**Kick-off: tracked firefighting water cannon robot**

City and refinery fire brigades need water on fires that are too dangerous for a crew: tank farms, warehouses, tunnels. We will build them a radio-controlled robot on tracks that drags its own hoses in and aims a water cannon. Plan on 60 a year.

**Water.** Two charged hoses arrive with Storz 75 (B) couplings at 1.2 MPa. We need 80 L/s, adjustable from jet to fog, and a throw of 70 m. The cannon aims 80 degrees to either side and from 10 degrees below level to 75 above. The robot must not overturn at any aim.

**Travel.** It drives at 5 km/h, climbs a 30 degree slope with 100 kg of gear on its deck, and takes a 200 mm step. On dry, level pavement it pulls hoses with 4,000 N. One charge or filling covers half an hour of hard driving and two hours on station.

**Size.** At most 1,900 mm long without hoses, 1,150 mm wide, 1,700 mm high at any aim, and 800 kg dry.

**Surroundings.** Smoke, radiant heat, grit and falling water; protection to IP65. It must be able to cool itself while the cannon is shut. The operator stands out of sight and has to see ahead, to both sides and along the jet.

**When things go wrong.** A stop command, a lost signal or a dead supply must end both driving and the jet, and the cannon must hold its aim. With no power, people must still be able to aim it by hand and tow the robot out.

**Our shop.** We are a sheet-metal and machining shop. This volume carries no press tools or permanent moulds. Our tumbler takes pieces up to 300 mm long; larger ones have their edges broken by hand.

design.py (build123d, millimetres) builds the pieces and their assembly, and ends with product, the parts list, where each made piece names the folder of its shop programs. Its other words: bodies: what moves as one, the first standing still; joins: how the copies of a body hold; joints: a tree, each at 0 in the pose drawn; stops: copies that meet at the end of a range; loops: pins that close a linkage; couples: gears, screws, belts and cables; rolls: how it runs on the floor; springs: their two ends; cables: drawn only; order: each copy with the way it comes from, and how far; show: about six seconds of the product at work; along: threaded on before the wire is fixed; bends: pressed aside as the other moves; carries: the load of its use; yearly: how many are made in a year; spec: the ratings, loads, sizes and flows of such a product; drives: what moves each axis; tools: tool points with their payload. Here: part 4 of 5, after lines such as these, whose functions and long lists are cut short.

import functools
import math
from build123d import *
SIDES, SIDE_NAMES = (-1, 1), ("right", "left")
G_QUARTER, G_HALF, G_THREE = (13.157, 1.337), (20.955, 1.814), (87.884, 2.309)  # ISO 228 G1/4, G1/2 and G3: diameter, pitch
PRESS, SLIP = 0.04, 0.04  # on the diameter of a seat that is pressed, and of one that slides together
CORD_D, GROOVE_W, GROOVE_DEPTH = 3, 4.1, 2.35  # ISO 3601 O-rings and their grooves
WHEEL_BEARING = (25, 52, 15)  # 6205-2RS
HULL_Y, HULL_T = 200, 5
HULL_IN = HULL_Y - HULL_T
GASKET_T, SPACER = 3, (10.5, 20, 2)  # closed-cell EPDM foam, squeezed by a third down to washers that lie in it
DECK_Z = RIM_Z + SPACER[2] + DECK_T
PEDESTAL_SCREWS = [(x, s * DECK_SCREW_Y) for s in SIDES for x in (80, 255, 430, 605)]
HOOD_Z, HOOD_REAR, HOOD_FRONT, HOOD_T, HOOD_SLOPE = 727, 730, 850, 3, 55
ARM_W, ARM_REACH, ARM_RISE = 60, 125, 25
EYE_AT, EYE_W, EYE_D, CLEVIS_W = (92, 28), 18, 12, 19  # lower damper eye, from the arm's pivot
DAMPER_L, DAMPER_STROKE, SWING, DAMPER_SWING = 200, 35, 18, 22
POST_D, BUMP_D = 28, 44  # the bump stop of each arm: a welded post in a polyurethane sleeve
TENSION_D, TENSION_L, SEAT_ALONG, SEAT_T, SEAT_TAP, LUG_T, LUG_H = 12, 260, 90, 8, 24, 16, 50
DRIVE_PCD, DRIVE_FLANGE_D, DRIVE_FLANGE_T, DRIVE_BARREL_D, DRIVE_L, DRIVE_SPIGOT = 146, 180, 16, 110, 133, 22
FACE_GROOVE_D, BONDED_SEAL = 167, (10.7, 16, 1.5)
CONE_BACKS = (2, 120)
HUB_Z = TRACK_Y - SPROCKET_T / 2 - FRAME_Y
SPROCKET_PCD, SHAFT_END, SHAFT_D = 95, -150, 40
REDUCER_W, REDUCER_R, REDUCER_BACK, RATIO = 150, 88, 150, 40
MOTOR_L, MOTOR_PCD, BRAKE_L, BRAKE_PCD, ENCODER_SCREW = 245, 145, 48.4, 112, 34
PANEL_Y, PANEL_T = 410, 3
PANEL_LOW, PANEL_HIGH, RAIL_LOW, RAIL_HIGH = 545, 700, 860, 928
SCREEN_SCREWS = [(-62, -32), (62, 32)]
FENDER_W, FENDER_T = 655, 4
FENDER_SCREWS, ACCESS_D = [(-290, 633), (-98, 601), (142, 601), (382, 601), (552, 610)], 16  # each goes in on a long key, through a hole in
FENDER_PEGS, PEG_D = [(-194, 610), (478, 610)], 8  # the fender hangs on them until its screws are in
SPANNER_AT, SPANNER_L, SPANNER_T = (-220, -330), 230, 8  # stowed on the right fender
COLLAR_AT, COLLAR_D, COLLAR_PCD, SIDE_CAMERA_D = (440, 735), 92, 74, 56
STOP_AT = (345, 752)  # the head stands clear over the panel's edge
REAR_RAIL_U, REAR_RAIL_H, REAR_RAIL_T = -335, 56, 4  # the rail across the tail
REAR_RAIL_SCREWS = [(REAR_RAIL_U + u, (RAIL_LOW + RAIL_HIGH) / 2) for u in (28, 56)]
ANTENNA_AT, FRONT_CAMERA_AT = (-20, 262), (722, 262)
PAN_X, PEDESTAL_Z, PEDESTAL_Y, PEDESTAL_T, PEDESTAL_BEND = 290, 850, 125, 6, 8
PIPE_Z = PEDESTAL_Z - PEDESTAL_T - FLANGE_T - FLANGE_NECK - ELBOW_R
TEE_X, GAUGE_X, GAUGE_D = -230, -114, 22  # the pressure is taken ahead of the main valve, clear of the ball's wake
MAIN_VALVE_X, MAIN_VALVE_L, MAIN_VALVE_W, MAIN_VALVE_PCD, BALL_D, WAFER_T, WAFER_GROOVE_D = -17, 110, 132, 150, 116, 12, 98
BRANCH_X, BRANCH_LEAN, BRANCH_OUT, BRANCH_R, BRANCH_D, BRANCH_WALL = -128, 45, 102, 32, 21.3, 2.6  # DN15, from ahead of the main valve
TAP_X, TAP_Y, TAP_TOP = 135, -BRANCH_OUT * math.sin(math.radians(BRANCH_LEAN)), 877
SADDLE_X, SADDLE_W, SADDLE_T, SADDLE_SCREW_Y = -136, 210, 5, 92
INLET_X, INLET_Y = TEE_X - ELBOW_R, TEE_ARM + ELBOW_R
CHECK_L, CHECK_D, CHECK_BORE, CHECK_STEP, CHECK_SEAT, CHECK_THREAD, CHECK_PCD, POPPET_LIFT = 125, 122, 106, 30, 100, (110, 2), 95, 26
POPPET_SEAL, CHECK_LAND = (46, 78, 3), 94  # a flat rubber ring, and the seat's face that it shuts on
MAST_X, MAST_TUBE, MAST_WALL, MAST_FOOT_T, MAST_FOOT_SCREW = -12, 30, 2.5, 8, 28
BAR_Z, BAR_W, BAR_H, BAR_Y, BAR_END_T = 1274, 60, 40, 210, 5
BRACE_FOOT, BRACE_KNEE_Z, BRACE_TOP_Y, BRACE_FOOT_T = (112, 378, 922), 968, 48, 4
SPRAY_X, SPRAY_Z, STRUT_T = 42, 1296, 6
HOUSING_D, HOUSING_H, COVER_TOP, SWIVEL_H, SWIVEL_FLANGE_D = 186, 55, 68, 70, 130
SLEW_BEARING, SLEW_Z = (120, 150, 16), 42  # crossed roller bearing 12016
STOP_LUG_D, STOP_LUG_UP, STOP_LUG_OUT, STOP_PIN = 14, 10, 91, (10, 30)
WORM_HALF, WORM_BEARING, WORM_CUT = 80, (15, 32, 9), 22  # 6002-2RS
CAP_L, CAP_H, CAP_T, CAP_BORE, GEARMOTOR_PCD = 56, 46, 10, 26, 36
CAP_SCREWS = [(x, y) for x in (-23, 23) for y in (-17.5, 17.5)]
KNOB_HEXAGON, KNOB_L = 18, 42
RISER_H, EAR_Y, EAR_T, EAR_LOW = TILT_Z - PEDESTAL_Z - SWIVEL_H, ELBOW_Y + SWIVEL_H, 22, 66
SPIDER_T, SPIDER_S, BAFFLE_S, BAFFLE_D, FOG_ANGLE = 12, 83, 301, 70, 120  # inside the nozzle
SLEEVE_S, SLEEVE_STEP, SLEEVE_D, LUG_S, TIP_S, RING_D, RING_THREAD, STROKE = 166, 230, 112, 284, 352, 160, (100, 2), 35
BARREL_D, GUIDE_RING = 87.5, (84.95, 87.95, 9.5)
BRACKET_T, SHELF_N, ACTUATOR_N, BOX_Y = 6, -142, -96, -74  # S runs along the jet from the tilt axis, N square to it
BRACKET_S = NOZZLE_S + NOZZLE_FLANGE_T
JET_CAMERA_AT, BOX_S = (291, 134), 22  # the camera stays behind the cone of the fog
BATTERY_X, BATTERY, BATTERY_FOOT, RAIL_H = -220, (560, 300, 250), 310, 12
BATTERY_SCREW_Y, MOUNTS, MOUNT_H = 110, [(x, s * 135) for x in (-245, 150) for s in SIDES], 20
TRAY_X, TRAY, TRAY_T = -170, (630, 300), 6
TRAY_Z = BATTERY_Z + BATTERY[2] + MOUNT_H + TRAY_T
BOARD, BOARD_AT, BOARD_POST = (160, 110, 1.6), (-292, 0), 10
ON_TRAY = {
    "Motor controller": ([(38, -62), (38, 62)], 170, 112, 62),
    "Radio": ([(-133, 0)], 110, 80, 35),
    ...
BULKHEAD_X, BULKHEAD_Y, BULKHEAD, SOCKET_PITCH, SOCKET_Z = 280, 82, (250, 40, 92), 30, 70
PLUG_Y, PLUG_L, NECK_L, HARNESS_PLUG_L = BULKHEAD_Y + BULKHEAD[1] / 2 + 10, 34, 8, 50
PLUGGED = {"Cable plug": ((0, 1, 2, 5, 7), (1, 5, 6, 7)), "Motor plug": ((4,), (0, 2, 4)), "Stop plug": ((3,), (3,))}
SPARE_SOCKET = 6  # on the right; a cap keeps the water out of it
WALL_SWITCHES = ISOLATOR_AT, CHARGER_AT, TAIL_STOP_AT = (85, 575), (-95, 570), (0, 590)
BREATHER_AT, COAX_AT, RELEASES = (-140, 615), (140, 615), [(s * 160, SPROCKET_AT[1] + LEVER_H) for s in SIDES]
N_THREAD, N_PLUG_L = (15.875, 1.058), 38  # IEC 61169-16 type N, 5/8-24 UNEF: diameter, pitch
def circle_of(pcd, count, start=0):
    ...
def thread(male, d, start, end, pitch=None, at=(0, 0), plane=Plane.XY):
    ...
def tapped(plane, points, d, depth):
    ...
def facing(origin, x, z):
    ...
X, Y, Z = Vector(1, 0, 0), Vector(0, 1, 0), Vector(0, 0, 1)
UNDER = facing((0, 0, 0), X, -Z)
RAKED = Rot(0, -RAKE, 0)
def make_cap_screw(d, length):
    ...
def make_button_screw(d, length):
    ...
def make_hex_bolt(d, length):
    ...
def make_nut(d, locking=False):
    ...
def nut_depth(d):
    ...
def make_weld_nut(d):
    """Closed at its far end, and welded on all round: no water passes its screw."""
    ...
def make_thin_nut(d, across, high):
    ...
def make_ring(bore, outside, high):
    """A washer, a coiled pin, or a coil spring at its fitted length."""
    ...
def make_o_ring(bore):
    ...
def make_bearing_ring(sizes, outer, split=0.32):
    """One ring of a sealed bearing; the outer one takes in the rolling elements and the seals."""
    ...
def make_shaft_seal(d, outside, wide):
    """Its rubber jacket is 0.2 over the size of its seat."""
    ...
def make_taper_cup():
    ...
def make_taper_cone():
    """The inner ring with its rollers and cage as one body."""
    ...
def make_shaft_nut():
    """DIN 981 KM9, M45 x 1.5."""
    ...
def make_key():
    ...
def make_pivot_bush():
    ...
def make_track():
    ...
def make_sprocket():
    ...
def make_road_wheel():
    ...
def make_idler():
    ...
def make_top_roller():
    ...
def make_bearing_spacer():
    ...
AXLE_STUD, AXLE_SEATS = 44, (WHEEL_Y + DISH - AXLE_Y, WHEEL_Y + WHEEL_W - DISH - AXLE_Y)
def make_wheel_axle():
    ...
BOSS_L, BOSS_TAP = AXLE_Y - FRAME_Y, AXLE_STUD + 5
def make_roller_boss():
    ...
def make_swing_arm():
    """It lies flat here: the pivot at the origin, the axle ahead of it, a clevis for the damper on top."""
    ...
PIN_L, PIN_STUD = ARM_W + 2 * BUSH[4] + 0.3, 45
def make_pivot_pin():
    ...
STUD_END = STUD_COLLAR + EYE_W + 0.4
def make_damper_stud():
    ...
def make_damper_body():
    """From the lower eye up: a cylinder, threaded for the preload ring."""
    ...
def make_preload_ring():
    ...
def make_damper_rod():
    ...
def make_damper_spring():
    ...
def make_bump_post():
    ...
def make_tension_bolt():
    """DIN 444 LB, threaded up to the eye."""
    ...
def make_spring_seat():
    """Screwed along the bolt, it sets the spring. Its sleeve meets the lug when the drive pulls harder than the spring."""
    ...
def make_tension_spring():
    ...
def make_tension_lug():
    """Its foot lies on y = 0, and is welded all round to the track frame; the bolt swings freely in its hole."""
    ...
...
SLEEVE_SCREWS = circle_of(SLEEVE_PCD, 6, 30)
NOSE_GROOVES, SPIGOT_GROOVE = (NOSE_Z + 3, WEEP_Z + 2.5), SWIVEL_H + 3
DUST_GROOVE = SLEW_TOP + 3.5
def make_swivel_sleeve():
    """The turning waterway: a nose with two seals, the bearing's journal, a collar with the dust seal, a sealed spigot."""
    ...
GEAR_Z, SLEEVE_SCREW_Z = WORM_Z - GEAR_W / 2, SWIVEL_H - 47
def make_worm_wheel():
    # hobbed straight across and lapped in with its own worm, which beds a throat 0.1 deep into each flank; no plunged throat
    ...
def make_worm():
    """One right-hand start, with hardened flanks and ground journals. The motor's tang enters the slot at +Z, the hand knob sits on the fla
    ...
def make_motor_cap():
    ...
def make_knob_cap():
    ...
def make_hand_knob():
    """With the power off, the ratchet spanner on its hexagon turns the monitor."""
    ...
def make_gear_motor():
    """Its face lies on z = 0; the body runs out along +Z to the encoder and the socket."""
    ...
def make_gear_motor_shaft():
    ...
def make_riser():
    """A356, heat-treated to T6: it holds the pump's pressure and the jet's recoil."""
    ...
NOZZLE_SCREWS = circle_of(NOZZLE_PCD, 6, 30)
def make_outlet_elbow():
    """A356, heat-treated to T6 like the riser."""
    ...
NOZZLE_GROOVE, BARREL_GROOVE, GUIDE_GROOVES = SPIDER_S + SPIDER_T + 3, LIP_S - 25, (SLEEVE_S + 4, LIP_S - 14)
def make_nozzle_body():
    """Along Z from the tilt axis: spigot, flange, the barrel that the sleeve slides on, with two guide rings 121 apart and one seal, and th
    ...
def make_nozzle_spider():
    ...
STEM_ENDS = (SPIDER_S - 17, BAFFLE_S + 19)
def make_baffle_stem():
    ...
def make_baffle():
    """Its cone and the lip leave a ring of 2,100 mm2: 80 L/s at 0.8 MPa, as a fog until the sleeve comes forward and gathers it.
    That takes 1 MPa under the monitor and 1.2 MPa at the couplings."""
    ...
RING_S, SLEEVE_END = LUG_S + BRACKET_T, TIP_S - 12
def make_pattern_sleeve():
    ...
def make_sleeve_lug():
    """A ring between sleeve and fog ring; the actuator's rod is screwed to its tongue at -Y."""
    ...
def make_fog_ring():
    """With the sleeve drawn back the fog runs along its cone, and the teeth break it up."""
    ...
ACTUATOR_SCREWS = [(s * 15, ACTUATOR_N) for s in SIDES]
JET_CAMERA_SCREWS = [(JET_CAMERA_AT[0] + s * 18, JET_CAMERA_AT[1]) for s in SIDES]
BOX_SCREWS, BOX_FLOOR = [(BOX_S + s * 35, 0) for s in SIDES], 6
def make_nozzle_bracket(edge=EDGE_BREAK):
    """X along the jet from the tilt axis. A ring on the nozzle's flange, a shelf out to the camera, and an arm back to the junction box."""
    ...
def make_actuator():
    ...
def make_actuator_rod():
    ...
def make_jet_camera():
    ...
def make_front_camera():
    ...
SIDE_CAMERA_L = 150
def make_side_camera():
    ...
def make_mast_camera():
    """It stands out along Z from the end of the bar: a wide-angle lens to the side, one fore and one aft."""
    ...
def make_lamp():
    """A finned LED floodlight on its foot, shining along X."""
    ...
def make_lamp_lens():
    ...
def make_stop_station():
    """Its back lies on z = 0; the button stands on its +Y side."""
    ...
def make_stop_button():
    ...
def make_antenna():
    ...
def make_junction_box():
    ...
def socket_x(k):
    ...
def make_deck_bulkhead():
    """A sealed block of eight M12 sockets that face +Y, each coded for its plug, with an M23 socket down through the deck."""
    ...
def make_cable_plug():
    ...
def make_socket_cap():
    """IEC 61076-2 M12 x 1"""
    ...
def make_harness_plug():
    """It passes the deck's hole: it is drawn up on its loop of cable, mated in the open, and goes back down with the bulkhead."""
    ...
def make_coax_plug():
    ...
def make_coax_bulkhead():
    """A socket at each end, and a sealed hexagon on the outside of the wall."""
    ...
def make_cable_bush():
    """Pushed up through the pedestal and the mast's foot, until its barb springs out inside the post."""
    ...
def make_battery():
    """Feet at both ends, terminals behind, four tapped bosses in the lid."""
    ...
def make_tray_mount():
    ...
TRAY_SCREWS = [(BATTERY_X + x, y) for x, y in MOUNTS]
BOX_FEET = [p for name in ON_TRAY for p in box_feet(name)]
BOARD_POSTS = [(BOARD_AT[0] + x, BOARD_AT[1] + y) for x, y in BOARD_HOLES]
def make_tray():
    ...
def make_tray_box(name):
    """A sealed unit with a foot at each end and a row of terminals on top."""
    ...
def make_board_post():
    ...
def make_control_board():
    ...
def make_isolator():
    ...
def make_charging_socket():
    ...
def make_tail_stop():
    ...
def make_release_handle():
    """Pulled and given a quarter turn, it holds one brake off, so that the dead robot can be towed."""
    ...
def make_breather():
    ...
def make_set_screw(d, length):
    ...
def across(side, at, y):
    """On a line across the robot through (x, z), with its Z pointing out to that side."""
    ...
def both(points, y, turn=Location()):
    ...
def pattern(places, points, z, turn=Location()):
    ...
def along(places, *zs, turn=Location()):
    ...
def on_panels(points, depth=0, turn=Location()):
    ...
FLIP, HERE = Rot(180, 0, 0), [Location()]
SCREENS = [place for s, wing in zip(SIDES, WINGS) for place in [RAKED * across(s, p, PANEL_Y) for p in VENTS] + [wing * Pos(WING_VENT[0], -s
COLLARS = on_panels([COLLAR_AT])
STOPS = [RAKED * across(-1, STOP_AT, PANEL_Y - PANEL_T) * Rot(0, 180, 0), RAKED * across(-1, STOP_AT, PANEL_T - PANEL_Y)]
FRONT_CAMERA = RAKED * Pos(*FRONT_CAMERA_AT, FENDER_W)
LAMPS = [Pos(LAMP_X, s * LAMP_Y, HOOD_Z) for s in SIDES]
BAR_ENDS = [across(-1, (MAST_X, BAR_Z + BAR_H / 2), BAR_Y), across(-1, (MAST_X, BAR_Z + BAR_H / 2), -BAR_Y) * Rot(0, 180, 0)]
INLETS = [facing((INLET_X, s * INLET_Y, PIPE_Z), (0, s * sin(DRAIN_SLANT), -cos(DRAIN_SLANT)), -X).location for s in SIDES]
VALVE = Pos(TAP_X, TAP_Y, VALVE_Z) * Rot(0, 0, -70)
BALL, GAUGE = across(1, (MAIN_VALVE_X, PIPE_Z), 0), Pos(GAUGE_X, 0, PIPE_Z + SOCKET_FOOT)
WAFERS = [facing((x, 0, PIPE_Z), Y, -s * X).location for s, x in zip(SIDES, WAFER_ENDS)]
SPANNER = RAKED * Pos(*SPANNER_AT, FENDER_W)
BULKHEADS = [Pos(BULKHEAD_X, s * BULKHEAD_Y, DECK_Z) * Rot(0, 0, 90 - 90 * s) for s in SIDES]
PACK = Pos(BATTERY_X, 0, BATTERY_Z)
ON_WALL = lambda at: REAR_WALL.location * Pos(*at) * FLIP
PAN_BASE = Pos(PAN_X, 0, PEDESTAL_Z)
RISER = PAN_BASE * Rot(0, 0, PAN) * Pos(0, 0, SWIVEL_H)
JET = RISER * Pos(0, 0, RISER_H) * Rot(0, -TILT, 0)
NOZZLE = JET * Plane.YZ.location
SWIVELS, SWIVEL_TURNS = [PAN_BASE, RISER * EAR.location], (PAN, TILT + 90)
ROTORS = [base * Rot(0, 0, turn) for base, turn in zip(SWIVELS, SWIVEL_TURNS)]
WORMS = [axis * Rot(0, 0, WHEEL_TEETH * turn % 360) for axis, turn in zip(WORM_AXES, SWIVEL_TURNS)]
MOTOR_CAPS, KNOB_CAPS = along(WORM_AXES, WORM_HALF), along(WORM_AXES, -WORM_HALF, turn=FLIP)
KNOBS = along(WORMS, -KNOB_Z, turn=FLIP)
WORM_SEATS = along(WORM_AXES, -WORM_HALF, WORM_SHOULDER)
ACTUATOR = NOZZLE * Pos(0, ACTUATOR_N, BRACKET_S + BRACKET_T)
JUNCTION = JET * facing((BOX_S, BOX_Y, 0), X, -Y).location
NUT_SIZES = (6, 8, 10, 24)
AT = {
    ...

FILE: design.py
    # fenders and rails
    "Side panel right": [RAKED * Pos(0, -PANEL_Y)],
    "Side panel left": [RAKED * Pos(0, PANEL_Y)],
    "Fender right": [RAKED],
    "Fender left": [RAKED],
    "Fender screw": [RAKED * place for place in both(FENDER_SCREWS, HULL_Y + FENDER_T)],
    "Fender peg": [RAKED * place for place in both(FENDER_PEGS, HULL_IN - 2)],
    "Spanner": [SPANNER],
    "Wing screw": along([SPANNER], SPANNER_T),
    "Vent screen": [place * Pos(0, 0, -PANEL_T - SCREEN_T * (k < 3)) * Rot(180 * (k > 2), 0, 0) for k, place in enumerate(SCREENS)],
    "Screen screw": [place * Pos(u, w if k < 3 else -w) for k, place in enumerate(SCREENS) for u, w in SCREEN_SCREWS],
    "Rear rail": [RAKED * Pos(REAR_RAIL_U, 0, (RAIL_LOW + RAIL_HIGH - REAR_RAIL_H) / 2)],
    "Rail screw": on_panels(REAR_RAIL_SCREWS + BRACE_HOLES),
    "Camera collar": COLLARS,
    "Collar screw": pattern(COLLARS, circle_of(COLLAR_PCD, 3), -PANEL_T, FLIP),
    "Collar set screw": [place * facing((SIDE_CAMERA_D / 2 + 8, 0, 24), Z, X).location for place in COLLARS],
    "Side camera": along(COLLARS, COLLAR_L - 4 - SIDE_CAMERA_L / 2),
    "Stop station": STOPS,
    "Stop button": [place * facing((0, 42, 32), X, Y).location for place in STOPS],
    "Stop screw": on_panels([(STOP_AT[0] + u, STOP_AT[1] + w) for u, w in STOP_SCREWS]),
    "Antenna": [RAKED * Pos(*ANTENNA_AT, FENDER_W)],
    "Antenna nut": [RAKED * Pos(*ANTENNA_AT, FENDER_W - FENDER_T) * FLIP],
    "Front camera": [FRONT_CAMERA],
    "Front camera screw": pattern([FRONT_CAMERA], FOOT_SCREWS, 6),
    "Lamp": LAMPS,
    "Lamp lens": LAMPS,
    "Lamp screw": [place * Pos(LAMP_FOOT[0], -s * y, 5) for s, place in zip(SIDES, LAMPS) for y in LAMP_FOOT[1:]],
    # pedestal, mast and pipework
    "Pedestal": HERE,
    "Pedestal screw": pattern(HERE, PEDESTAL_SCREWS, DECK_Z + PEDESTAL_T),
    "Mast foot": [Pos(MAST_X, 0, PEDESTAL_Z)],
    "Mast screw": pattern([Pos(MAST_X, 0)], MAST_SCREWS, PEDESTAL_Z + MAST_FOOT_T),
    "Cable bush": [Pos(MAST_X, 0, PEDESTAL_Z - PEDESTAL_T)],
    "Mast post": [Pos(MAST_X, 0, PEDESTAL_Z + MAST_FOOT_T)],
    "Mast bar": [across(-1, (MAST_X, BAR_Z + BAR_H / 2), -BAR_Y)],
    "Mast brace": [brace_place(s) for s in SIDES],
    "Brace stub": [Pos(BRACE_FOOT[0], s * BRACE_FOOT[1], BRACE_FOOT[2]) * Rot(0, 0, brace_heading(s)) for s in SIDES],
    "Brace foot": [Pos(BRACE_FOOT[0], s * (PANEL_Y - PANEL_T), BRACE_FOOT[2]) * Rot(0, 0, 90 + 90 * s) for s in SIDES],
    "Mast strut": [facing((MAST_X + BAR_W / 2 + STRUT_T * (s < 0), 0, 0), s * Y, s * X).location for s in SIDES],
    "Bar end": BAR_ENDS,
    "Mast camera": along(BAR_ENDS, BAR_END_T),
    "Mast camera screw": pattern(BAR_ENDS, BAR_END_SCREWS, 0, FLIP),
    "Spray tab": [Pos(SPRAY_X, 0, SPRAY_Z - STRUT_T)],
    "Spray head": [Pos(SPRAY_X, 0, SPRAY_Z)],
    "Monitor flange": [PAN_BASE * Pos(0, 0, -PEDESTAL_T)],
    "Pipe elbow": [facing((PAN_X, 0, PIPE_Z), Z, -Y).location] + [facing((TEE_X, s * INLET_Y, PIPE_Z), -X, s * Z).location for s in SIDES],
    "Main pipe": [Pos(PIPE_START, 0, PIPE_Z)],
    "Inlet pipe": [Pos(INLET_PIPE_X, 0, PIPE_Z)],
    "Valve flange": WAFERS,
    "Main valve": [Pos(MAIN_VALVE_X, 0, PIPE_Z)],
    "Valve ball": [BALL],
    "Valve seal": along(WAFERS, WAFER_T + GROOVE_DEPTH / 2),
    "Valve screw": pattern(WAFERS[1:], WAFER_SCREWS, 0, FLIP),
    "Pipe tee": [Pos(TEE_X, 0, PIPE_Z)],
    "Pipe saddle": [Pos(SADDLE_X, 0, DECK_Z)],
    "Saddle screw": pattern(HERE, SADDLE_SCREWS, DECK_Z + SADDLE_T),
    "Cooling tap": [Pos(BRANCH_X, 0, PIPE_Z)],
    "Gauge socket": [GAUGE],
    "Pressure sensor": along([GAUGE], GAUGE_L),
    "Cooling valve": [VALVE],
    "Valve coil": [VALVE],
    "Cooling hose": [Pos(TAP_X, TAP_Y, HOSE_Z)],
    "Check housing": INLETS,
    "Drain cock": [place * DRAIN.location for place in INLETS],
    "Check guide": along(INLETS, CHECK_STEP),
    "Guide screw": pattern(INLETS, circle_of(CHECK_PCD, 3), CHECK_STEP + GUIDE_T),
    "Check spring": along(INLETS, CHECK_STEP + GUIDE_T),
    "Check poppet": INLETS,
    "Poppet seal": along(INLETS, CHECK_LAND - POPPET_SEAL[2]),
    "Check seat": INLETS,
    "Seat seal": along(INLETS, CHECK_SEAT + GROOVE_W / 2),
    "Hose coupling": along(INLETS, CHECK_L + 14),
    # monitor
    "Swivel housing": SWIVELS,
    "Swivel cover": SWIVELS,
    "Swivel screw": pattern(SWIVELS, SWIVEL_SCREWS, -EAR_T, FLIP),
    "Cover screw": pattern(SWIVELS, COVER_SCREWS, COVER_TOP),
    "Stop pin": [base * Pos(*at, HOUSING_H + 0.5) for base, pins in zip(SWIVELS, STOP_PINS) for at in pins],
    "Grease nipple": [base * NIPPLE.location for base in SWIVELS],
    "Swivel liner": SWIVELS[1:],
    "Liner seal": along(SWIVELS[1:], LINER_GROOVE + GROOVE_W / 2),
    "Slew bearing inner": along(ROTORS, SLEW_Z),
    "Slew bearing outer": along(SWIVELS, SLEW_Z),
    "Swivel sleeve": ROTORS,
    "Sleeve screw": pattern(ROTORS, SLEEVE_SCREWS, SLEEVE_SCREW_Z, FLIP),
    "Water seal": along(ROTORS, SPIGOT_GROOVE + GROOVE_W / 2) + along([NOZZLE], NOZZLE_GROOVE + GROOVE_W / 2),
    "Running seal": along(ROTORS, *[z + GROOVE_W / 2 for z in NOSE_GROOVES]) + along([NOZZLE], BARREL_GROOVE + GROOVE_W / 2),
    "Guide ring": along([NOZZLE], *[z + 0.1 for z in GUIDE_GROOVES]),
    "Dust seal": along(ROTORS, DUST_GROOVE + GROOVE_W / 2),
    "Worm wheel": ROTORS,
    "Worm": WORMS,
    "Worm bearing inner": WORM_SEATS,
    "Worm bearing outer": WORM_SEATS,
    "Motor cap": MOTOR_CAPS,
    "Knob cap": KNOB_CAPS,
    "Cap screw": pattern([cap for pair in zip(MOTOR_CAPS, KNOB_CAPS) for cap in pair], CAP_SCREWS, CAP_T),
    "Worm seal": along(KNOB_CAPS, CAP_T, turn=FLIP),
    "Hand knob": KNOBS,
    "Knob set screw": [place * facing((0, -WORM_BEARING[0] / 2 + 1 - 8, 9), X, -Y).location for place in KNOBS],
    "Gear motor": along(MOTOR_CAPS, CAP_T),
    "Gear motor shaft": along(WORMS, WORM_HALF + CAP_T),
    "Gear motor screw": pattern(MOTOR_CAPS, circle_of(GEARMOTOR_PCD, 4), 5, FLIP),
    "Riser": [RISER],
    "Outlet elbow": [JET],
    "Nozzle spider": [NOZZLE * Pos(0, 0, SPIDER_S)],
    "Baffle stem": [NOZZLE],
    "Stem nut": [NOZZLE * Pos(0, 0, SPIDER_S) * FLIP],
    "Baffle": [NOZZLE],
    "Nozzle body": [NOZZLE],
    "Nozzle bracket": [JET],
    "Nozzle screw": pattern([NOZZLE], NOZZLE_SCREWS, BRACKET_S + BRACKET_T),
    "Pattern sleeve": [NOZZLE],
    "Sleeve lug": [NOZZLE * Pos(0, 0, LUG_S)],
    "Fog ring": [NOZZLE],
    "Actuator": [ACTUATOR],
    "Actuator rod": [ACTUATOR],
    "Actuator screw": pattern([NOZZLE], ACTUATOR_SCREWS, BRACKET_S, FLIP),
    "Rod screw": [NOZZLE * Pos(0, ACTUATOR_N, RING_S)],
    "Jet camera": [JET * Pos(*JET_CAMERA_AT, SHELF_N)],
    "Jet camera screw": pattern([JET], JET_CAMERA_SCREWS, SHELF_N - BRACKET_T, FLIP),
    "Junction box": [JUNCTION],
    "Junction screw": pattern([JUNCTION], [(s - BOX_S, 0) for s, _ in BOX_SCREWS], BOX_FLOOR),
    # electrics
    "Battery": [PACK],
    "Battery screw": pattern([PACK], [(a * BATTERY_FOOT, b * BATTERY_SCREW_Y) for a in SIDES for b in SIDES], 5),
    "Tray mount": pattern([PACK], MOUNTS, BATTERY[2]),
    "Tray": [Pos(0, 0, TRAY_Z - TRAY_T)],
    "Tray screw": pattern(HERE, TRAY_SCREWS, TRAY_Z),
    **{name: pattern(HERE, places, TRAY_Z) for name, (places, *_) in ON_TRAY.items()},
    "Unit screw": pattern(HERE, BOX_FEET, TRAY_Z + 6),
    "Board post": pattern(HERE, BOARD_POSTS, TRAY_Z),
    "Control board": [Pos(*BOARD_AT, TRAY_Z + BOARD_POST)],
    "Board screw": pattern(HERE, BOARD_POSTS, TRAY_Z + BOARD_POST + BOARD[2]),
    "Deck bulkhead": BULKHEADS,
    "Bulkhead screw": pattern(BULKHEADS, BULKHEAD_SCREWS, 7),
    "Harness plug": along(BULKHEADS, -NECK_L, turn=FLIP),
    **{name: [across(s, (BULKHEAD_X + socket_x(k), DECK_Z + SOCKET_Z), PLUG_Y) for s, used in zip(SIDES, sockets) for k in used]
       for name, sockets in PLUGGED.items()},
    "Socket cap": [across(-1, (BULKHEAD_X + socket_x(SPARE_SOCKET), DECK_Z + SOCKET_Z), PLUG_Y)],
    "Isolator": [ON_WALL(ISOLATOR_AT)],
    "Charging socket": [ON_WALL(CHARGER_AT)],
    "Tail stop": [ON_WALL(TAIL_STOP_AT)],
    "Tail button": along([ON_WALL(TAIL_STOP_AT)], 16),
    "Panel nut": [REAR_WALL.location * Pos(*at, HULL_T) for at in WALL_SWITCHES],
    "Release handle": [ON_WALL(at) for at in RELEASES],
    "Release nut": [REAR_WALL.location * Pos(*at, HULL_T) for at in RELEASES],
    "Coax bulkhead": [ON_WALL(COAX_AT)],
    "Coax nut": [REAR_WALL.location * Pos(*COAX_AT, HULL_T)],
    "Coax plug": [ON_WALL(COAX_AT) * Pos(0, 0, 6), REAR_WALL.location * Pos(*COAX_AT, 11)],
    "Breather": [ON_WALL(BREATHER_AT)],
    "Breather nut": [REAR_WALL.location * Pos(*BREATHER_AT, HULL_T)],
}
# where the sheet is too thin for a thread a lock nut stands behind it: what the screws clamp
GRIPS = {"Screen": PANEL_T + SCREEN_T, "Rail": PANEL_T + REAR_RAIL_T, "Front camera": 6 + FENDER_T, "Lamp": 5 + HOOD_T, "Mast": MAST_FOOT_T + PEDESTAL_T,
         "Valve": MAIN_VALVE_L + 2 * WAFER_T}
AT |= {f"{name} nut": along(AT[f"{name} screw"], -grip, turn=FLIP) for name, grip in GRIPS.items()}

# standard, thread, length; all are A2-70 stainless, and each thread without a lock nut takes a medium threadlocker
SCREWS = {
    "Skid screw": ("ISO7380", 8, 20), "Deck screw": ("ISO7380", 10, 25), "Hatch screw": ("ISO7380", 10, 20),
    "Valve screw": ("ISO4762", 10, 150), "Cover screw": ("ISO7380", 6, 25), "Guard screw": ("ISO7380", 10, 20), "Drive screw": ("ISO4762", 10, 50),
    "Sprocket bolt": ("ISO4017", 12, 35), "Motor screw": ("ISO4762", 8, 25), "Brake screw": ("ISO4762", 6, 60), "Encoder screw": ("ISO4762", 4, 12),
    "Fender screw": ("ISO7380", 8, 20), "Screen screw": ("ISO7380", 5, 14), "Rail screw": ("ISO7380", 8, 20), "Collar screw": ("ISO4762", 5, 12),
    "Collar set screw": ("ISO4026", 6, 8), "Stop screw": ("ISO7380", 5, 12), "Front camera screw": ("ISO4762", 6, 20), "Lamp screw": ("ISO4762", 6, 16),
    "Pedestal screw": ("ISO4762", 10, 35), "Mast screw": ("ISO4762", 8, 25), "Mast camera screw": ("ISO4762", 6, 16), "Saddle screw": ("ISO4762", 8, 20),
    "Guide screw": ("ISO4762", 5, 16), "Swivel screw": ("ISO4762", 8, 90), "Sleeve screw": ("ISO4762", 8, 60), "Cap screw": ("ISO4762", 4, 20),
    "Knob set screw": ("ISO4026", 5, 8), "Gear motor screw": ("ISO4762", 4, 12), "Nozzle screw": ("ISO4762", 6, 25), "Actuator screw": ("ISO4762", 6, 16),
    "Rod screw": ("ISO4762", 8, 16), "Jet camera screw": ("ISO4762", 6, 16), "Junction screw": ("ISO4762", 6, 12), "Battery screw": ("ISO4762", 10, 16),
    "Tray screw": ("ISO4762", 6, 12), "Unit screw": ("ISO4762", 5, 12), "Board screw": ("ISO4762", 3, 6), "Bulkhead screw": ("ISO4762", 6, 20),
}
# bores of the O-rings
SEALS = {"Water seal": 83, "Running seal": 83, "Liner seal": 93, "Dust seal": 125, "Seat seal": 101, "Valve seal": WAFER_GROOVE_D - CORD_D,
         "Housing seal": FACE_GROOVE_D - CORD_D}


def copies(name, piece):
    return [place * piece for place in AT[name]]


def screws(name):
    standard, d, length = SCREWS[name]
    return copies(name, {"ISO4762": make_cap_screw, "ISO7380": make_button_screw, "ISO4017": make_hex_bolt, "ISO4026": make_set_screw}[standard](d, length))

if __name__ == "__main__":
    assembly = Compound(children=[
        *copies("Hull bottom", make_hull_bottom()),  # Hull bottom
        *copies("Hull side right", make_hull_side_right()),  # Hull side right
        *copies("Hull side left", make_hull_side_left()),  # Hull side left
        *copies("Hull rim", make_hull_rim()),  # Hull rim
        *copies("Floor rail", make_floor_rail()),  # Floor rail
        *copies("Nose hood", make_nose_hood()),  # Nose hood
        *copies("Hood rib", make_hood_rib()),  # Hood rib
        *copies("Tow eye", make_tow_eye()),  # Tow eye
        *copies("Weld nut M6", make_weld_nut(6)),  # Weld nut M6
        *copies("Weld nut M8", make_weld_nut(8)),  # Weld nut M8
        *copies("Weld nut M10", make_weld_nut(10)),  # Weld nut M10
        *copies("Weld nut M24", make_weld_nut(24)),  # Weld nut M24
        *copies("Skid plate", make_skid_plate()),  # Skid plate
        *screws("Skid screw"),  # Skid screw
        *copies("Deck gasket", make_deck_gasket()),  # Deck gasket
        *copies("Gasket spacer", make_ring(*SPACER)),  # Gasket spacer
        *copies("Deck", make_deck()),  # Deck
        *copies("Lashing eye", make_lashing_eye()),  # Lashing eye
        *screws("Deck screw"),  # Deck screw
        *copies("Hatch gasket", make_hatch_gasket()),  # Hatch gasket
        *copies("Hatch", make_hatch()),  # Hatch
        *screws("Hatch screw"),  # Hatch screw
        *copies("Track", make_track()),  # Track
        *copies("Track frame", make_track_frame()),  # Track frame
        *copies("Swing arm", make_swing_arm()),  # Swing arm
        *copies("Pivot bush", make_pivot_bush()),  # Pivot bush
        *copies("Pivot pin", make_pivot_pin()),  # Pivot pin
        *copies("Pivot nut", make_nut(24, True)),  # Pivot nut
        *copies("Damper", make_damper_body()),  # Damper
        *copies("Damper rod", make_damper_rod()),  # Damper rod
        *copies("Damper spring", make_damper_spring()),  # Damper spring
        *copies("Preload ring", make_preload_ring()),  # Preload ring
        *copies("Damper pin", make_ring(7.5, EYE_D + PRESS, ARM_W)),  # Damper pin
        *copies("Damper stud", make_damper_stud()),  # Damper stud
        *copies("Stud washer", make_ring(10.5, 20, 2)),  # Stud washer
        *copies("Stud nut", make_nut(10, True)),  # Stud nut
        *copies("Bump post", make_bump_post()),  # Bump post
        *copies("Bump sleeve", make_ring(POST_D - 1, BUMP_D, ARM_W)),  # Bump sleeve
        *copies("Road wheel", make_road_wheel()),  # Road wheel
        *copies("Idler", make_idler()),  # Idler
        *copies("Top roller", make_top_roller()),  # Top roller
        *copies("Wheel bearing inner", make_bearing_ring(WHEEL_BEARING, False)),  # Wheel bearing inner
        *copies("Wheel bearing outer", make_bearing_ring(WHEEL_BEARING, True)),  # Wheel bearing outer
        *copies("Bearing spacer", make_bearing_spacer()),  # Bearing spacer
        *copies("Wheel axle", make_wheel_axle()),  # Wheel axle
        *copies("Roller boss", make_roller_boss()),  # Roller boss
        *copies("Axle nut", make_nut(20, True)),  # Axle nut
        *copies("Tension lug", make_tension_lug()),  # Tension lug
        *copies("Tension bolt", make_tension_bolt()),  # Tension bolt
        *copies("Tension nut", make_nut(TENSION_D)),  # Tension nut
        *copies("Spring seat", make_spring_seat()),  # Spring seat
        *copies("Tension spring", make_tension_spring()),  # Tension spring
        *copies("Retaining nut", make_nut(TENSION_D, True)),  # Retaining nut
        *copies("Guard post", make_guard_post()),  # Guard post
        *copies("Guard right", make_guard_right()),  # Guard right
        *copies("Guard left", make_guard_left()),  # Guard left
        *screws("Guard screw"),  # Guard screw
        *copies("Drive housing", make_drive_housing()),  # Drive housing
        *copies("Housing seal", make_o_ring(SEALS["Housing seal"])),  # Housing seal
        *copies("Sealing washer", make_ring(*BONDED_SEAL)),  # Sealing washer
        *screws("Drive screw"),  # Drive screw
        *copies("Drive bearing cup", make_taper_cup()),  # Drive bearing cup
        *copies("Drive bearing cone", make_taper_cone()),  # Drive bearing cone
        *copies("Drive seal", make_shaft_seal(70, 90, 10)),  # Drive seal
        *copies("Drive shaft", make_drive_shaft()),  # Drive shaft
        *copies("Shaft nut", make_shaft_nut()),  # Shaft nut
        *copies("Drive key", make_key()),  # Drive key
        *copies("Sprocket", make_sprocket()),  # Sprocket
        *screws("Sprocket bolt"),  # Sprocket bolt
        *copies("Reducer", make_reducer_case()),  # Reducer
        *copies("Reducer output", make_reducer_output()),  # Reducer output
        *copies("Reducer input", make_reducer_input()),  # Reducer input
        *copies("Drive motor", make_drive_motor()),  # Drive motor
        *copies("Drive rotor", make_drive_rotor()),  # Drive rotor
        *screws("Motor screw"),  # Motor screw
        *copies("Brake", make_brake_body()),  # Brake
        *copies("Brake disc", make_brake_disc()),  # Brake disc
        *screws("Brake screw"),  # Brake screw
        *copies("Encoder", make_encoder()),  # Encoder
        *screws("Encoder screw"),  # Encoder screw
        *copies("Side panel right", make_side_panel_right()),  # Side panel right
        *copies("Side panel left", make_side_panel_left()),  # Side panel left
        *copies("Fender right", make_fender_right()),  # Fender right
        *copies("Fender left", make_fender_left()),  # Fender left
        *screws("Fender screw"),  # Fender screw
        *copies("Fender peg", make_pin(PEG_D, 20)),  # Fender peg
        *copies("Spanner", make_spanner()),  # Spanner
        *copies("Wing screw", make_wing_screw()),  # Wing screw
        *copies("Vent screen", make_vent_screen()),  # Vent screen
        *screws("Screen screw"),  # Screen screw
        *copies("Screen nut", make_nut(5, True)),  # Screen nut
        *copies("Rear rail", make_rear_rail()),  # Rear rail
        *screws("Rail screw"),  # Rail screw
        *copies("Rail nut", make_nut(8, True)),  # Rail nut
        *copies("Camera collar", make_camera_collar()),  # Camera collar
        *screws("Collar screw"),  # Collar screw
        *screws("Collar set screw"),  # Collar set screw
        *copies("Side camera", make_side_camera()),  # Side camera
        *copies("Stop station", make_stop_station()),  # Stop station
        *copies("Stop button", make_stop_button()),  # Stop button
        *screws("Stop screw"),  # Stop screw
        *copies("Antenna", make_antenna()),  # Antenna
        *copies("Antenna nut", make_nut(16)),  # Antenna nut
        *copies("Front camera", make_front_camera()),  # Front camera
        *screws("Front camera screw"),  # Front camera screw
        *copies("Front camera nut", make_nut(6, True)),  # Front camera nut
        *copies("Lamp", make_lamp()),  # Lamp
        *copies("Lamp lens", make_lamp_lens()),  # Lamp lens
        *screws("Lamp screw"),  # Lamp screw
        *copies("Lamp nut", make_nut(6, True)),  # Lamp nut
        *copies("Pedestal", make_pedestal()),  # Pedestal
        *screws("Pedestal screw"),  # Pedestal screw
        *copies("Mast foot", make_mast_foot()),  # Mast foot
        *screws("Mast screw"),  # Mast screw
        *copies("Mast nut", make_nut(8, True)),  # Mast nut
        *copies("Cable bush", make_cable_bush()),  # Cable bush
        *copies("Mast post", make_mast_post()),  # Mast post
        *copies("Mast bar", make_mast_bar()),  # Mast bar
        *copies("Mast brace", make_mast_brace()),  # Mast brace
        *copies("Brace stub", make_brace_stub()),  # Brace stub
        *copies("Brace foot", make_brace_foot()),  # Brace foot
        *copies("Mast strut", make_mast_strut()),  # Mast strut
        *copies("Bar end", make_bar_end()),  # Bar end
        *copies("Mast camera", make_mast_camera()),  # Mast camera
        *screws("Mast camera screw"),  # Mast camera screw
        *copies("Spray tab", make_spray_tab()),  # Spray tab
        *copies("Spray head", make_spray_head()),  # Spray head
        *copies("Monitor flange", make_monitor_flange()),  # Monitor flange
        *copies("Pipe elbow", make_pipe_elbow()),  # Pipe elbow
        *copies("Main pipe", make_main_pipe()),  # Main pipe
        *copies("Inlet pipe", make_inlet_pipe()),  # Inlet pipe
        *copies("Valve flange", make_valve_flange()),  # Valve flange
        *copies("Main valve", make_main_valve()),  # Main valve
        *copies("Valve ball", make_valve_ball()),  # Valve ball
        *copies("Valve seal", make_o_ring(SEALS["Valve seal"])),  # Valve seal
        *screws("Valve screw"),  # Valve screw
        *copies("Valve nut", make_nut(10, True)),  # Valve nut
        *copies("Pipe tee", make_pipe_tee()),  # Pipe tee
        *copies("Pipe saddle", make_pipe_saddle()),  # Pipe saddle
        *screws("Saddle screw"),  # Saddle screw
        *copies("Cooling tap", make_cooling_tap()),  # Cooling tap
        *copies("Gauge socket", make_gauge_socket()),  # Gauge socket
        *copies("Pressure sensor", make_pressure_sensor()),  # Pressure sensor
        *copies("Cooling valve", make_cooling_valve()),  # Cooling valve
        *copies("Valve coil", make_valve_coil()),  # Valve coil
        *copies("Cooling hose", make_cooling_hose()),  # Cooling hose
        *copies("Check housing", make_check_housing()),  # Check housing
        *copies("Drain cock", make_drain_cock()),  # Drain cock
        *copies("Check guide", make_check_guide()),  # Check guide
        *screws("Guide screw"),  # Guide screw
        *copies("Check spring", make_check_spring()),  # Check spring
        *copies("Check poppet", make_check_poppet()),  # Check poppet
        *copies("Poppet seal", make_poppet_seal()),  # Poppet seal
        *copies("Check seat", make_check_seat()),  # Check seat
        *copies("Seat seal", make_o_ring(SEALS["Seat seal"])),  # Seat seal
        *copies("Hose coupling", make_hose_coupling()),  # Hose coupling
        *copies("Swivel housing", make_swivel_housing()),  # Swivel housing
        *copies("Swivel cover", make_swivel_cover()),  # Swivel cover
        *screws("Swivel screw"),  # Swivel screw
        *screws("Cover screw"),  # Cover screw
        *copies("Stop pin", make_pin(STOP_PIN[0] + PRESS, STOP_PIN[1])),  # Stop pin
        *copies("Grease nipple", make_grease_nipple()),  # Grease nipple
        *copies("Swivel liner", make_swivel_liner()),  # Swivel liner
        *copies("Liner seal", make_o_ring(SEALS["Liner seal"])),  # Liner seal
        *copies("Slew bearing inner", make_bearing_ring(SLEW_BEARING, False, 0.49)),  # Slew bearing inner
        *copies("Slew bearing outer", make_bearing_ring(SLEW_BEARING, True, 0.49)),  # Slew bearing outer
        *copies("Swivel sleeve", make_swivel_sleeve()),  # Swivel sleeve
        *screws("Sleeve screw"),  # Sleeve screw
        *copies("Water seal", make_o_ring(SEALS["Water seal"])),  # Water seal
        *copies("Running seal", make_o_ring(SEALS["Running seal"])),  # Running seal
        *copies("Guide ring", make_ring(*GUIDE_RING)),  # Guide ring
        *copies("Dust seal", make_o_ring(SEALS["Dust seal"])),  # Dust seal
        *copies("Worm wheel", make_worm_wheel()),  # Worm wheel
        *copies("Worm", make_worm()),  # Worm
        *copies("Worm bearing inner", make_bearing_ring(WORM_BEARING, False)),  # Worm bearing inner
        *copies("Worm bearing outer", make_bearing_ring(WORM_BEARING, True)),  # Worm bearing outer
        *copies("Motor cap", make_motor_cap()),  # Motor cap
        *copies("Knob cap", make_knob_cap()),  # Knob cap
        *screws("Cap screw"),  # Cap screw
        *copies("Worm seal", make_shaft_seal(15, 26, 7)),  # Worm seal
        *copies("Hand knob", make_hand_knob()),  # Hand knob
        *screws("Knob set screw"),  # Knob set screw
        *copies("Gear motor", make_gear_motor()),  # Gear motor
        *copies("Gear motor shaft", make_gear_motor_shaft()),  # Gear motor shaft
        *screws("Gear motor screw"),  # Gear motor screw
        *copies("Riser", make_riser()),  # Riser
        *copies("Outlet elbow", make_outlet_elbow()),  # Outlet elbow
        *copies("Nozzle spider", make_nozzle_spider()),  # Nozzle spider
        *copies("Baffle stem", make_baffle_stem()),  # Baffle stem
        *copies("Stem nut", make_nut(12, True)),  # Stem nut
        *copies("Baffle", make_baffle()),  # Baffle
        *copies("Nozzle body", make_nozzle_body()),  # Nozzle body
        *copies("Nozzle bracket", make_nozzle_bracket()),  # Nozzle bracket
        *screws("Nozzle screw"),  # Nozzle screw
        *copies("Pattern sleeve", make_pattern_sleeve()),  # Pattern sleeve
        *copies("Sleeve lug", make_sleeve_lug()),  # Sleeve lug
        *copies("Fog ring", make_fog_ring()),  # Fog ring
        *copies("Actuator", make_actuator()),  # Actuator
        *copies("Actuator rod", make_actuator_rod()),  # Actuator rod
        *screws("Actuator screw"),  # Actuator screw
        *screws("Rod screw"),  # Rod screw
        *copies("Jet camera", make_jet_camera()),  # Jet camera
        *screws("Jet camera screw"),  # Jet camera screw
        *copies("Junction box", make_junction_box()),  # Junction box
        *screws("Junction screw"),  # Junction screw
        *copies("Battery", make_battery()),  # Battery
        *screws("Battery screw"),  # Battery screw
        *copies("Tray mount", make_tray_mount()),  # Tray mount
        *copies("Tray", make_tray()),  # Tray
        *screws("Tray screw"),  # Tray screw
        *copies("Motor controller", make_tray_box("Motor controller")),  # Motor controller
        *copies("Radio", make_tray_box("Radio")),  # Radio
        *copies("Converter", make_tray_box("Converter")),  # Converter
        *copies("Contactor", make_tray_box("Contactor")),  # Contactor
        *copies("Precharge resistor", make_tray_box("Precharge resistor")),  # Precharge resistor
        *copies("Safety relay", make_tray_box("Safety relay")),  # Safety relay
        *copies("Fuse", make_tray_box("Fuse")),  # Fuse
        *copies("Branch fuse", make_tray_box("Branch fuse")),  # Branch fuse
        *screws("Unit screw"),  # Unit screw
        *copies("Board post", make_board_post()),  # Board post
        *copies("Control board", make_control_board()),  # Control board
        *screws("Board screw"),  # Board screw
        *copies("Deck bulkhead", make_deck_bulkhead()),  # Deck bulkhead
        *screws("Bulkhead screw"),  # Bulkhead screw
        *copies("Harness plug", make_harness_plug()),  # Harness plug
        *copies("Cable plug", make_cable_plug()),  # Cable plug
        *copies("Motor plug", make_cable_plug()),  # Motor plug
        *copies("Stop plug", make_cable_plug()),  # Stop plug
        *copies("Socket cap", make_socket_cap()),  # Socket cap
        *copies("Isolator", make_isolator()),  # Isolator
        *copies("Charging socket", make_charging_socket()),  # Charging socket
        *copies("Tail stop", make_tail_stop()),  # Tail stop
        *copies("Tail button", make_stop_button()),  # Tail button
        *copies("Panel nut", make_thin_nut(32, 39, 6)),  # Panel nut
        *copies("Release handle", make_release_handle()),  # Release handle
        *copies("Release nut", make_thin_nut(16, 22, 5)),  # Release nut
        *copies("Coax bulkhead", make_coax_bulkhead()),  # Coax bulkhead
        *copies("Coax nut", make_thin_nut(N_THREAD[0], 19, 3)),  # Coax nut
        *copies("Coax plug", make_coax_plug()),  # Coax plug
        *copies("Breather", make_breather()),  # Breather
        *copies("Breather nut", make_thin_nut(12, 15, 3)),  # Breather nut
    ])


# ---------------------------------------------------------------- the product
def every(*names):
    return [f"{name}-{k + 1}" for name in names for k in range(len(AT[name]))]


def share(k, count, *names):
    """The copies that fall to the k-th of count like assemblies."""
    return [c for name in names for n in [len(AT[name]) // count] for c in every(name)[k * n:(k + 1) * n]]


def made(material, finish, threads=None, **more):
    return {"material": material, "finish": finish, **({"threads": threads} if threads else {}), **more}


def unit(name, material, finish, grams, threads=None, **more):
    return {"bought": name, "grams": grams, **made(material, finish, threads), **more}


S235, S355, C45, ALLOY, STAINLESS, ALUMINIUM, CAST, SPRING_STEEL, RACE = ("mild steel S235", "structural steel S355", "steel C45", "alloy steel 42CrMo4",
        "stainless steel 304",
                                                                      "aluminium 6061-T6", "aluminium A356", "spring steel", "bearing steel 100Cr6")
YELLOW, BLACK, GREY, RED, GOLD = "#e0ac14 paint", "#17181a paint", "#34373a paint", "#c8321e paint", "#c9a34a paint"
ZINC, BARE = "zinc steel", "stainless steel"
FLAKE = "blackened steel"  # a black zinc flake coat
REDUCER = f"right-angle hypoid reducer {RATIO} to 1, 600 N m, 40 mm hollow output"
DRIVE_MOTOR = "brushless motor 48 V 3000 W, 9.5 N m at 3000 rpm, 4000 rpm at most, second shaft end"
BRAKE = "spring-applied motor brake with encoder seat and hand release lever, 16 N m, 24 V 30 W"
GEAR_MOTOR = "planetary gear motor 45 mm, 24 V 90 W, 200 rpm, 3 N m, multi-turn absolute encoder on RS-485, IP67"
LINEAR = "electric linear actuator 24 V 15 W, 500 N, 6 mm/s, stroke 35, end switches, IP67"
DAMPER = f"coil-over shock absorber {DAMPER_L} mm, stroke {DAMPER_STROKE}, threaded body"
DRIVE_BEARING, SLEW, WORM_BALLS = "taper roller bearing 30210, 50 x 90 x 21.75", "crossed roller bearing 120 x 150 x 16", "BEARING 6002"
STOP = "emergency stop button station IP67, 40 mm head, twist release, 2 NC, 6 A"
TAIL_STOP = "emergency stop button IP67 for a 32 mm hole, 40 mm head, twist release, 2 NC, 6 A"
MAIN_VALVE = "wafer ball valve DN80 PN16, full bore, with quarter-turn actuator 24 V 60 W, 80 N m, 6 s, RS-485, shuts itself on loss of power, IP67"
LED_LAMP = "LED work lamp 24 V 36 W, IP67"
SOLENOID = "solenoid valve G1/2 for water, 16 bar, 24 V 8 W"
CAMERA = "video camera 24 V 4 W, IP67"

PIECES = {
    **{name: made(S235, YELLOW) for name in ("Hull bottom", "Hull side right", "Hull side left", "Hull rim", "Floor rail", "Nose hood", "Skid plate", "Deck",
                                             "Hood rib", "Lashing eye", "Hatch", "Guard right", "Guard left",
                                             "Side panel right", "Side panel left", "Fender right", "Fender left", "Rear rail", "Mast foot", "Mast post",
                                             "Mast bar", "Mast brace",
                                             "Brace stub", "Brace foot", "Mast strut", "Bar end", "Spray tab")},
    "Pedestal": made(S355, YELLOW),
    "Tow eye": made(S355, GREY),
    "Vent screen": made(S235, BLACK),
    "Deck gasket": made("foam", "black rubber"),
    "Hatch gasket": made("foam", "black rubber"),
    "Track frame": made(S355, BLACK),
    "Swing arm": made(ALUMINIUM, BLACK),
    "Spring seat": made(ALUMINIUM, GREY, [thread(False, TENSION_D, 0, SEAT_TAP)]),
    **{name: made(CAST, BLACK) for name in ("Road wheel", "Idler", "Top roller")},
    **{name: made(S355, BLACK) for name in ("Tension lug", "Bump post")},
    "Pivot pin": made(ALLOY, FLAKE, [thread(True, 24, -6, -PIN_STUD)]),
    "Wheel axle": made(ALLOY, FLAKE, [thread(True, 24, -6, -AXLE_STUD), thread(True, 20, AXLE_SEATS[1] + 2, AXLE_SEATS[1] + 27)]),
    "Roller boss": made(S355, BLACK, [thread(False, 24, BOSS_L, BOSS_L - BOSS_TAP)]),
    "Bearing spacer": made(S235, ZINC),
    "Damper stud": made(S355, BLACK, [thread(True, 10, STUD_END + 2.5, STUD_END + 16)]),
    **{name: made(SPRING_STEEL, BLACK) for name in ("Damper spring", "Tension spring")},
    "Preload ring": made(ALUMINIUM, BLACK, [thread(False, 32, 0, -10, 1.5)]),
    "Guard post": made(S235, BLACK, [thread(False, 10, GUARD_POST_L, GUARD_POST_L - 22)]),
    "Drive housing": made(S355, BLACK),
    "Drive shaft": made(ALLOY, FLAKE, [thread(True, 45, CONE_BACKS[0] - 14, CONE_BACKS[0] - 1, 1.5)]
                        + tapped(Plane.XY.offset(HUB_Z), circle_of(SPROCKET_PCD, 6), 12, 18)),
    "Sprocket": made("wear steel 450 HB", BLACK),
    "Camera collar": made(ALUMINIUM, RED),
    **{name: made(STAINLESS, BLACK) for name in ("Monitor flange", "Main pipe", "Inlet pipe", "Valve flange", "Pipe saddle")},
    "Cooling tap": made(STAINLESS, BARE, [thread(True, G_HALF[0], -TAP_THREAD, 0, G_HALF[1], plane=TAP_END)]),
    "Gauge socket": made(STAINLESS, BARE, [thread(False, G_QUARTER[0], GAUGE_L, 0, G_QUARTER[1])]),
    "Check housing": made(STAINLESS, BARE, [thread(False, CHECK_THREAD[0], CHECK_L, CHECK_L - 14, CHECK_THREAD[1]),
                                            thread(False, G_QUARTER[0], 0, -CHECK_WALL, G_QUARTER[1], plane=DRAIN),
                                            *tapped(Plane.XY.offset(CHECK_STEP), circle_of(CHECK_PCD, 3), 5, 10)]),
    "Check seat": made(ALUMINIUM, "aluminium", [thread(True, CHECK_THREAD[0], CHECK_L - 14, CHECK_L - 4, CHECK_THREAD[1]),
                                                thread(True, G_THREE[0], CHECK_L + 19, CHECK_L + 38, G_THREE[1])]),
    "Check guide": made(STAINLESS, BARE),
    "Check poppet": made("acetal (POM)", "white plastic"),
    "Poppet seal": made("rubber NBR", "black rubber"),
    "Check spring": made(STAINLESS, BARE),
    **{name: made(ALUMINIUM, GREY) for name in ("Swivel housing", "Swivel cover", "Motor cap", "Knob cap", "Nozzle body")},
    "Hand knob": made(ALUMINIUM, BLACK),
    **{name: made(STAINLESS, BARE) for name in ("Swivel sleeve", "Swivel liner")},
    "Worm wheel": made("phosphor bronze", "bronze"),
    "Worm": made(ALLOY, "steel"),
    "Riser": made(CAST, GREY),
    "Outlet elbow": made(CAST, GREY),
    "Nozzle spider": made(STAINLESS, BARE),
    "Baffle stem": made(STAINLESS, BARE, [thread(True, 12, STEM_ENDS[0], SPIDER_S + SPIDER_T - 3.5), thread(True, 12, BAFFLE_S + 3.5, STEM_ENDS[1])]),
    "Baffle": made(ALUMINIUM, GREY, [thread(False, 12, BAFFLE_S, BAFFLE_S + 28)]),
    "Pattern sleeve": made(ALUMINIUM, GREY, [thread(True, RING_THREAD[0], LUG_S + 4, RING_S + 18, RING_THREAD[1])]),
    "Sleeve lug": made(STAINLESS, BLACK),
    "Fog ring": made(ALUMINIUM, GOLD, [thread(False, RING_THREAD[0], RING_S, RING_S + 19, RING_THREAD[1])]),
    "Nozzle bracket": made("aluminium 5052-H32", BLACK),
    "Tray": made("aluminium 5052-H32", "aluminium"),
    "Control board": made("FR4", "green"),
}
PIECES["Swing arm"]["threads"] = tapped(Plane.XY.offset(ARM_W), [(ARM_REACH, -ARM_RISE)], 24, ARM_W)
for name, piece in PIECES.items():
    piece["folder"] = name.lower().replace(" ", "_")

PIECES |= {
    **{name: {"bought": f"{standard} M{d}x{length}", "finish": BARE} for name, (standard, d, length) in SCREWS.items()},
    **{name: {"bought": f"ORING {bore}x{CORD_D}", "material": "rubber NBR"} for name, bore in SEALS.items()},
    **{f"{name} nut": {"bought": f"ISO7040 M{SCREWS[name + ' screw'][1]}", "finish": BARE} for name in GRIPS},
    **{f"Weld nut M{d}": unit(f"closed weld nut M{d}", S235, YELLOW, grams, [thread(False, d, 0, nut_depth(d))])
       for d, grams in zip(NUT_SIZES, (10, 23, 43, 560))},
    **{name: {"bought": size} for name, size in {"Pivot nut": "ISO7040 M24", "Gasket spacer": "ISO7089 M10", "Stud nut": "ISO7040 M10",
                                                 "Stud washer": "ISO7089 M10", "Axle nut": "ISO7040 M20",
                                                 "Tension nut": "ISO4032 M12", "Retaining nut": "ISO7040 M12", "Antenna nut": "ISO4032 M16",
                                                 "Wheel bearing inner": "BEARING 6205",
                                                 "Wheel bearing outer": "BEARING 6205", "Worm bearing inner": WORM_BALLS,
                                                 "Worm bearing outer": WORM_BALLS}.items()},
    "Stem nut": {"bought": "ISO7040 M12", "finish": BARE},
    "Track": unit("rubber track belt 230 x 72 x 47, steel cores and cords, flame-retardant", "rubber", "black rubber", 44000),
    "Pivot bush": unit("flanged composite bush 40 x 44 x 26, PTFE-lined", "phosphor bronze", "bronze", 65),
    "Damper": unit(DAMPER, "steel", BLACK, 450, [thread(True, 32, 22, 50, 1.5)]),
    "Damper pin": unit("coiled spring pin ISO 8750 12 x 60", SPRING_STEEL, ZINC, 32),
    "Bump sleeve": unit("polyurethane bump sleeve 27 x 44 x 60, 90 Shore A", "TPU", "black rubber", 65),
    "Tension bolt": unit(f"eye bolt DIN 444 LB M{TENSION_D} x {TENSION_L}, 8.8", "steel", ZINC, 260, [thread(True, TENSION_D, 14, TENSION_L)]),
    "Fender peg": unit("parallel pin ISO 2338 8 x 20, unhardened", S235, YELLOW, 8),
    "Spanner": unit(f"ratchet ring spanner {KNOB_HEXAGON} mm", "steel", "chrome", 300),
    "Wing screw": unit("wing screw DIN 316 M6 x 20", STAINLESS, BARE, 17, [thread(True, 6, 0, -20)]),
    "Sealing washer": unit("bonded seal M10, 10.7 x 16 x 1.5, nitrile, 400 bar", "steel", ZINC, 1),
    "Damper rod": unit(DAMPER, "steel", "chrome", 260),
    "Drive bearing cup": unit(DRIVE_BEARING, RACE, "ground steel", 178),
    "Drive bearing cone": unit(DRIVE_BEARING, RACE, "ground steel", 362),
    "Drive seal": unit("rotary shaft seal 70 x 90 x 10, type AS, nbr", "rubber NBR", "black rubber", 55),
    "Shaft nut": unit("shaft lock nut KM9, M45 x 1.5, self-locking", C45, "steel", 120, [thread(False, 45, 0, 10, 1.5)]),
    "Drive key": unit("parallel key DIN 6885 A 12 x 8 x 90", C45, "steel", 66),
    "Reducer": unit(REDUCER, "aluminium", "#5a6f84 paint", 13200, [t for face in REDUCER_FACES for t in tapped(face, circle_of(DRIVE_PCD, 6), 10, 22)]
                    + tapped(REDUCER_INPUT, circle_of(MOTOR_PCD, 4, 45), 8, 18)),
    "Reducer output": unit(REDUCER, "steel", "steel", 3700),
    "Reducer input": unit(REDUCER, "steel", "steel", 450),
    "Drive motor": unit(DRIVE_MOTOR, "aluminium", BLACK, 9600, tapped(MOTOR_TAIL, circle_of(BRAKE_PCD, 3, 90), 6, 16)),
    "Drive rotor": unit(DRIVE_MOTOR, "steel", "steel", 4300),
    "Brake": unit(BRAKE, S235, ZINC, 2440, tapped(Plane.XY.offset(BRAKE_L), circle_of(2 * ENCODER_SCREW, 2), 4, 10)),
    "Brake disc": unit(BRAKE, "steel", "black", 255),
    "Encoder": unit("magnetic shaft-end encoder 5 V, 1024 pulses", "PBT-GF30", "black plastic", 90),
    "Side camera": unit(CAMERA + ", 56 mm barrel", "aluminium", BLACK, 450),
    "Front camera": unit("thermal " + CAMERA, "aluminium", BLACK, 550),
    "Mast camera": unit("three-way " + CAMERA, "aluminium", GREY, 600, tapped(UNDER, BAR_END_SCREWS, 6, 14)),
    "Jet camera": unit("zoom " + CAMERA, "aluminium", "#55574c paint", 950, tapped(UNDER, [(s - JET_CAMERA_AT[0], 0) for s, _ in JET_CAMERA_SCREWS], 6, 14)),
    "Stop station": unit(STOP, "PC", "#e0ac14 plastic", 170, tapped(UNDER, STOP_SCREWS + [(u, -w) for u, w in STOP_SCREWS], 5, 10)),
    "Stop button": unit(STOP, "PA6", "red plastic", 14),
    "Tail stop": unit(TAIL_STOP, "PC", "#e0ac14 plastic", 70, [thread(True, 32, 0, -18, 1.5)]),
    "Tail button": unit(TAIL_STOP, "PA6", "red plastic", 14),
    "Antenna": unit("whip antenna 433 MHz and 1.4 GHz, 50 ohm, M16 stud", "PA6-GF30", "#4a4234 plastic", 220, [thread(True, 16, 0, -22)]),
    "Lamp": unit(LED_LAMP, "aluminium", BLACK, 620),
    "Lamp lens": unit(LED_LAMP, "PC", "#c8ccd0 plastic", 30),
    "Pipe elbow": unit("butt-weld elbow DN80, 88.9 x 3, radius 76, EN 10253-3", STAINLESS, BLACK, 790),
    "Pipe tee": unit("butt-weld twin elbow tee DN80, 88.9 x 3, radius 76", STAINLESS, BLACK, 1400),
    "Main valve": unit(MAIN_VALVE, "aluminium", GREY, 6200),
    "Valve ball": unit(MAIN_VALVE, STAINLESS, BARE, 2900),
    "Hose coupling": unit("Storz 75 (B) fixed hose coupling, G3 female, with its sealing rings", "aluminium", "aluminium", 620,
                          [thread(False, G_THREE[0], 0, 24, G_THREE[1])]),
    "Drain cock": unit("drain cock G1/4, 16 bar, with thread sealant", "brass", "chrome", 45, [thread(True, G_QUARTER[0], 0, -CHECK_WALL, G_QUARTER[1])]),
    "Spray head": unit("hollow-cone spray nozzle G1/2, 120 degrees, 20 L/min at 10 bar", "brass", "brass", 110, [thread(True, G_HALF[0], -22, -4, G_HALF[1])]),
    "Pressure sensor": unit("pressure transmitter G1/4, 16 bar, 24 V, 4 to 20 mA, IP67, with its seal", STAINLESS, BARE, 90,
                            [thread(True, G_QUARTER[0], 0, -12, G_QUARTER[1])]),
    "Cooling valve": unit(SOLENOID, "brass", RED, 260, [thread(False, G_HALF[0], 0, 16, G_HALF[1]), thread(True, G_HALF[0], VALVE_H - 18, VALVE_H, G_HALF[1])]),
    "Valve coil": unit(SOLENOID, "PBT-GF30", "#23263c plastic", 160),
    "Cooling hose": unit("water hose DN12, 20 bar, with G1/2 union nuts", "rubber EPDM", "black rubber", 240,
                         [thread(False, G_HALF[0], 0, 17, G_HALF[1]), thread(False, G_HALF[0], HOSE_END[2], HOSE_END[2] - 17, G_HALF[1], HOSE_END[:2])],
                         tube=19),
    "Slew bearing inner": unit(SLEW, RACE, "ground steel", 330),
    "Slew bearing outer": unit(SLEW, RACE, "ground steel", 390),
    "Stop pin": unit("grooved pin ISO 8740 10 x 30, A2", STAINLESS, BARE, 18),
    "Grease nipple": unit("grease nipple DIN 71412 A M6 x 1, A2", STAINLESS, BARE, 3.1, [thread(True, 6, 0, -5.5)]),
    "Guide ring": unit("guide strip 1.5 x 9.5, scarf-cut to length", "PTFE", "brown plastic", 9, flexible=True),
    "Worm seal": unit("rotary shaft seal 15 x 26 x 7, type A, nbr", "rubber NBR", "black rubber", 4),
    "Gear motor": unit(GEAR_MOTOR, "steel", BLACK, 900, tapped(UNDER, circle_of(GEARMOTOR_PCD, 4), 4, 10)),
    "Gear motor shaft": unit(GEAR_MOTOR, C45, "steel", 18),
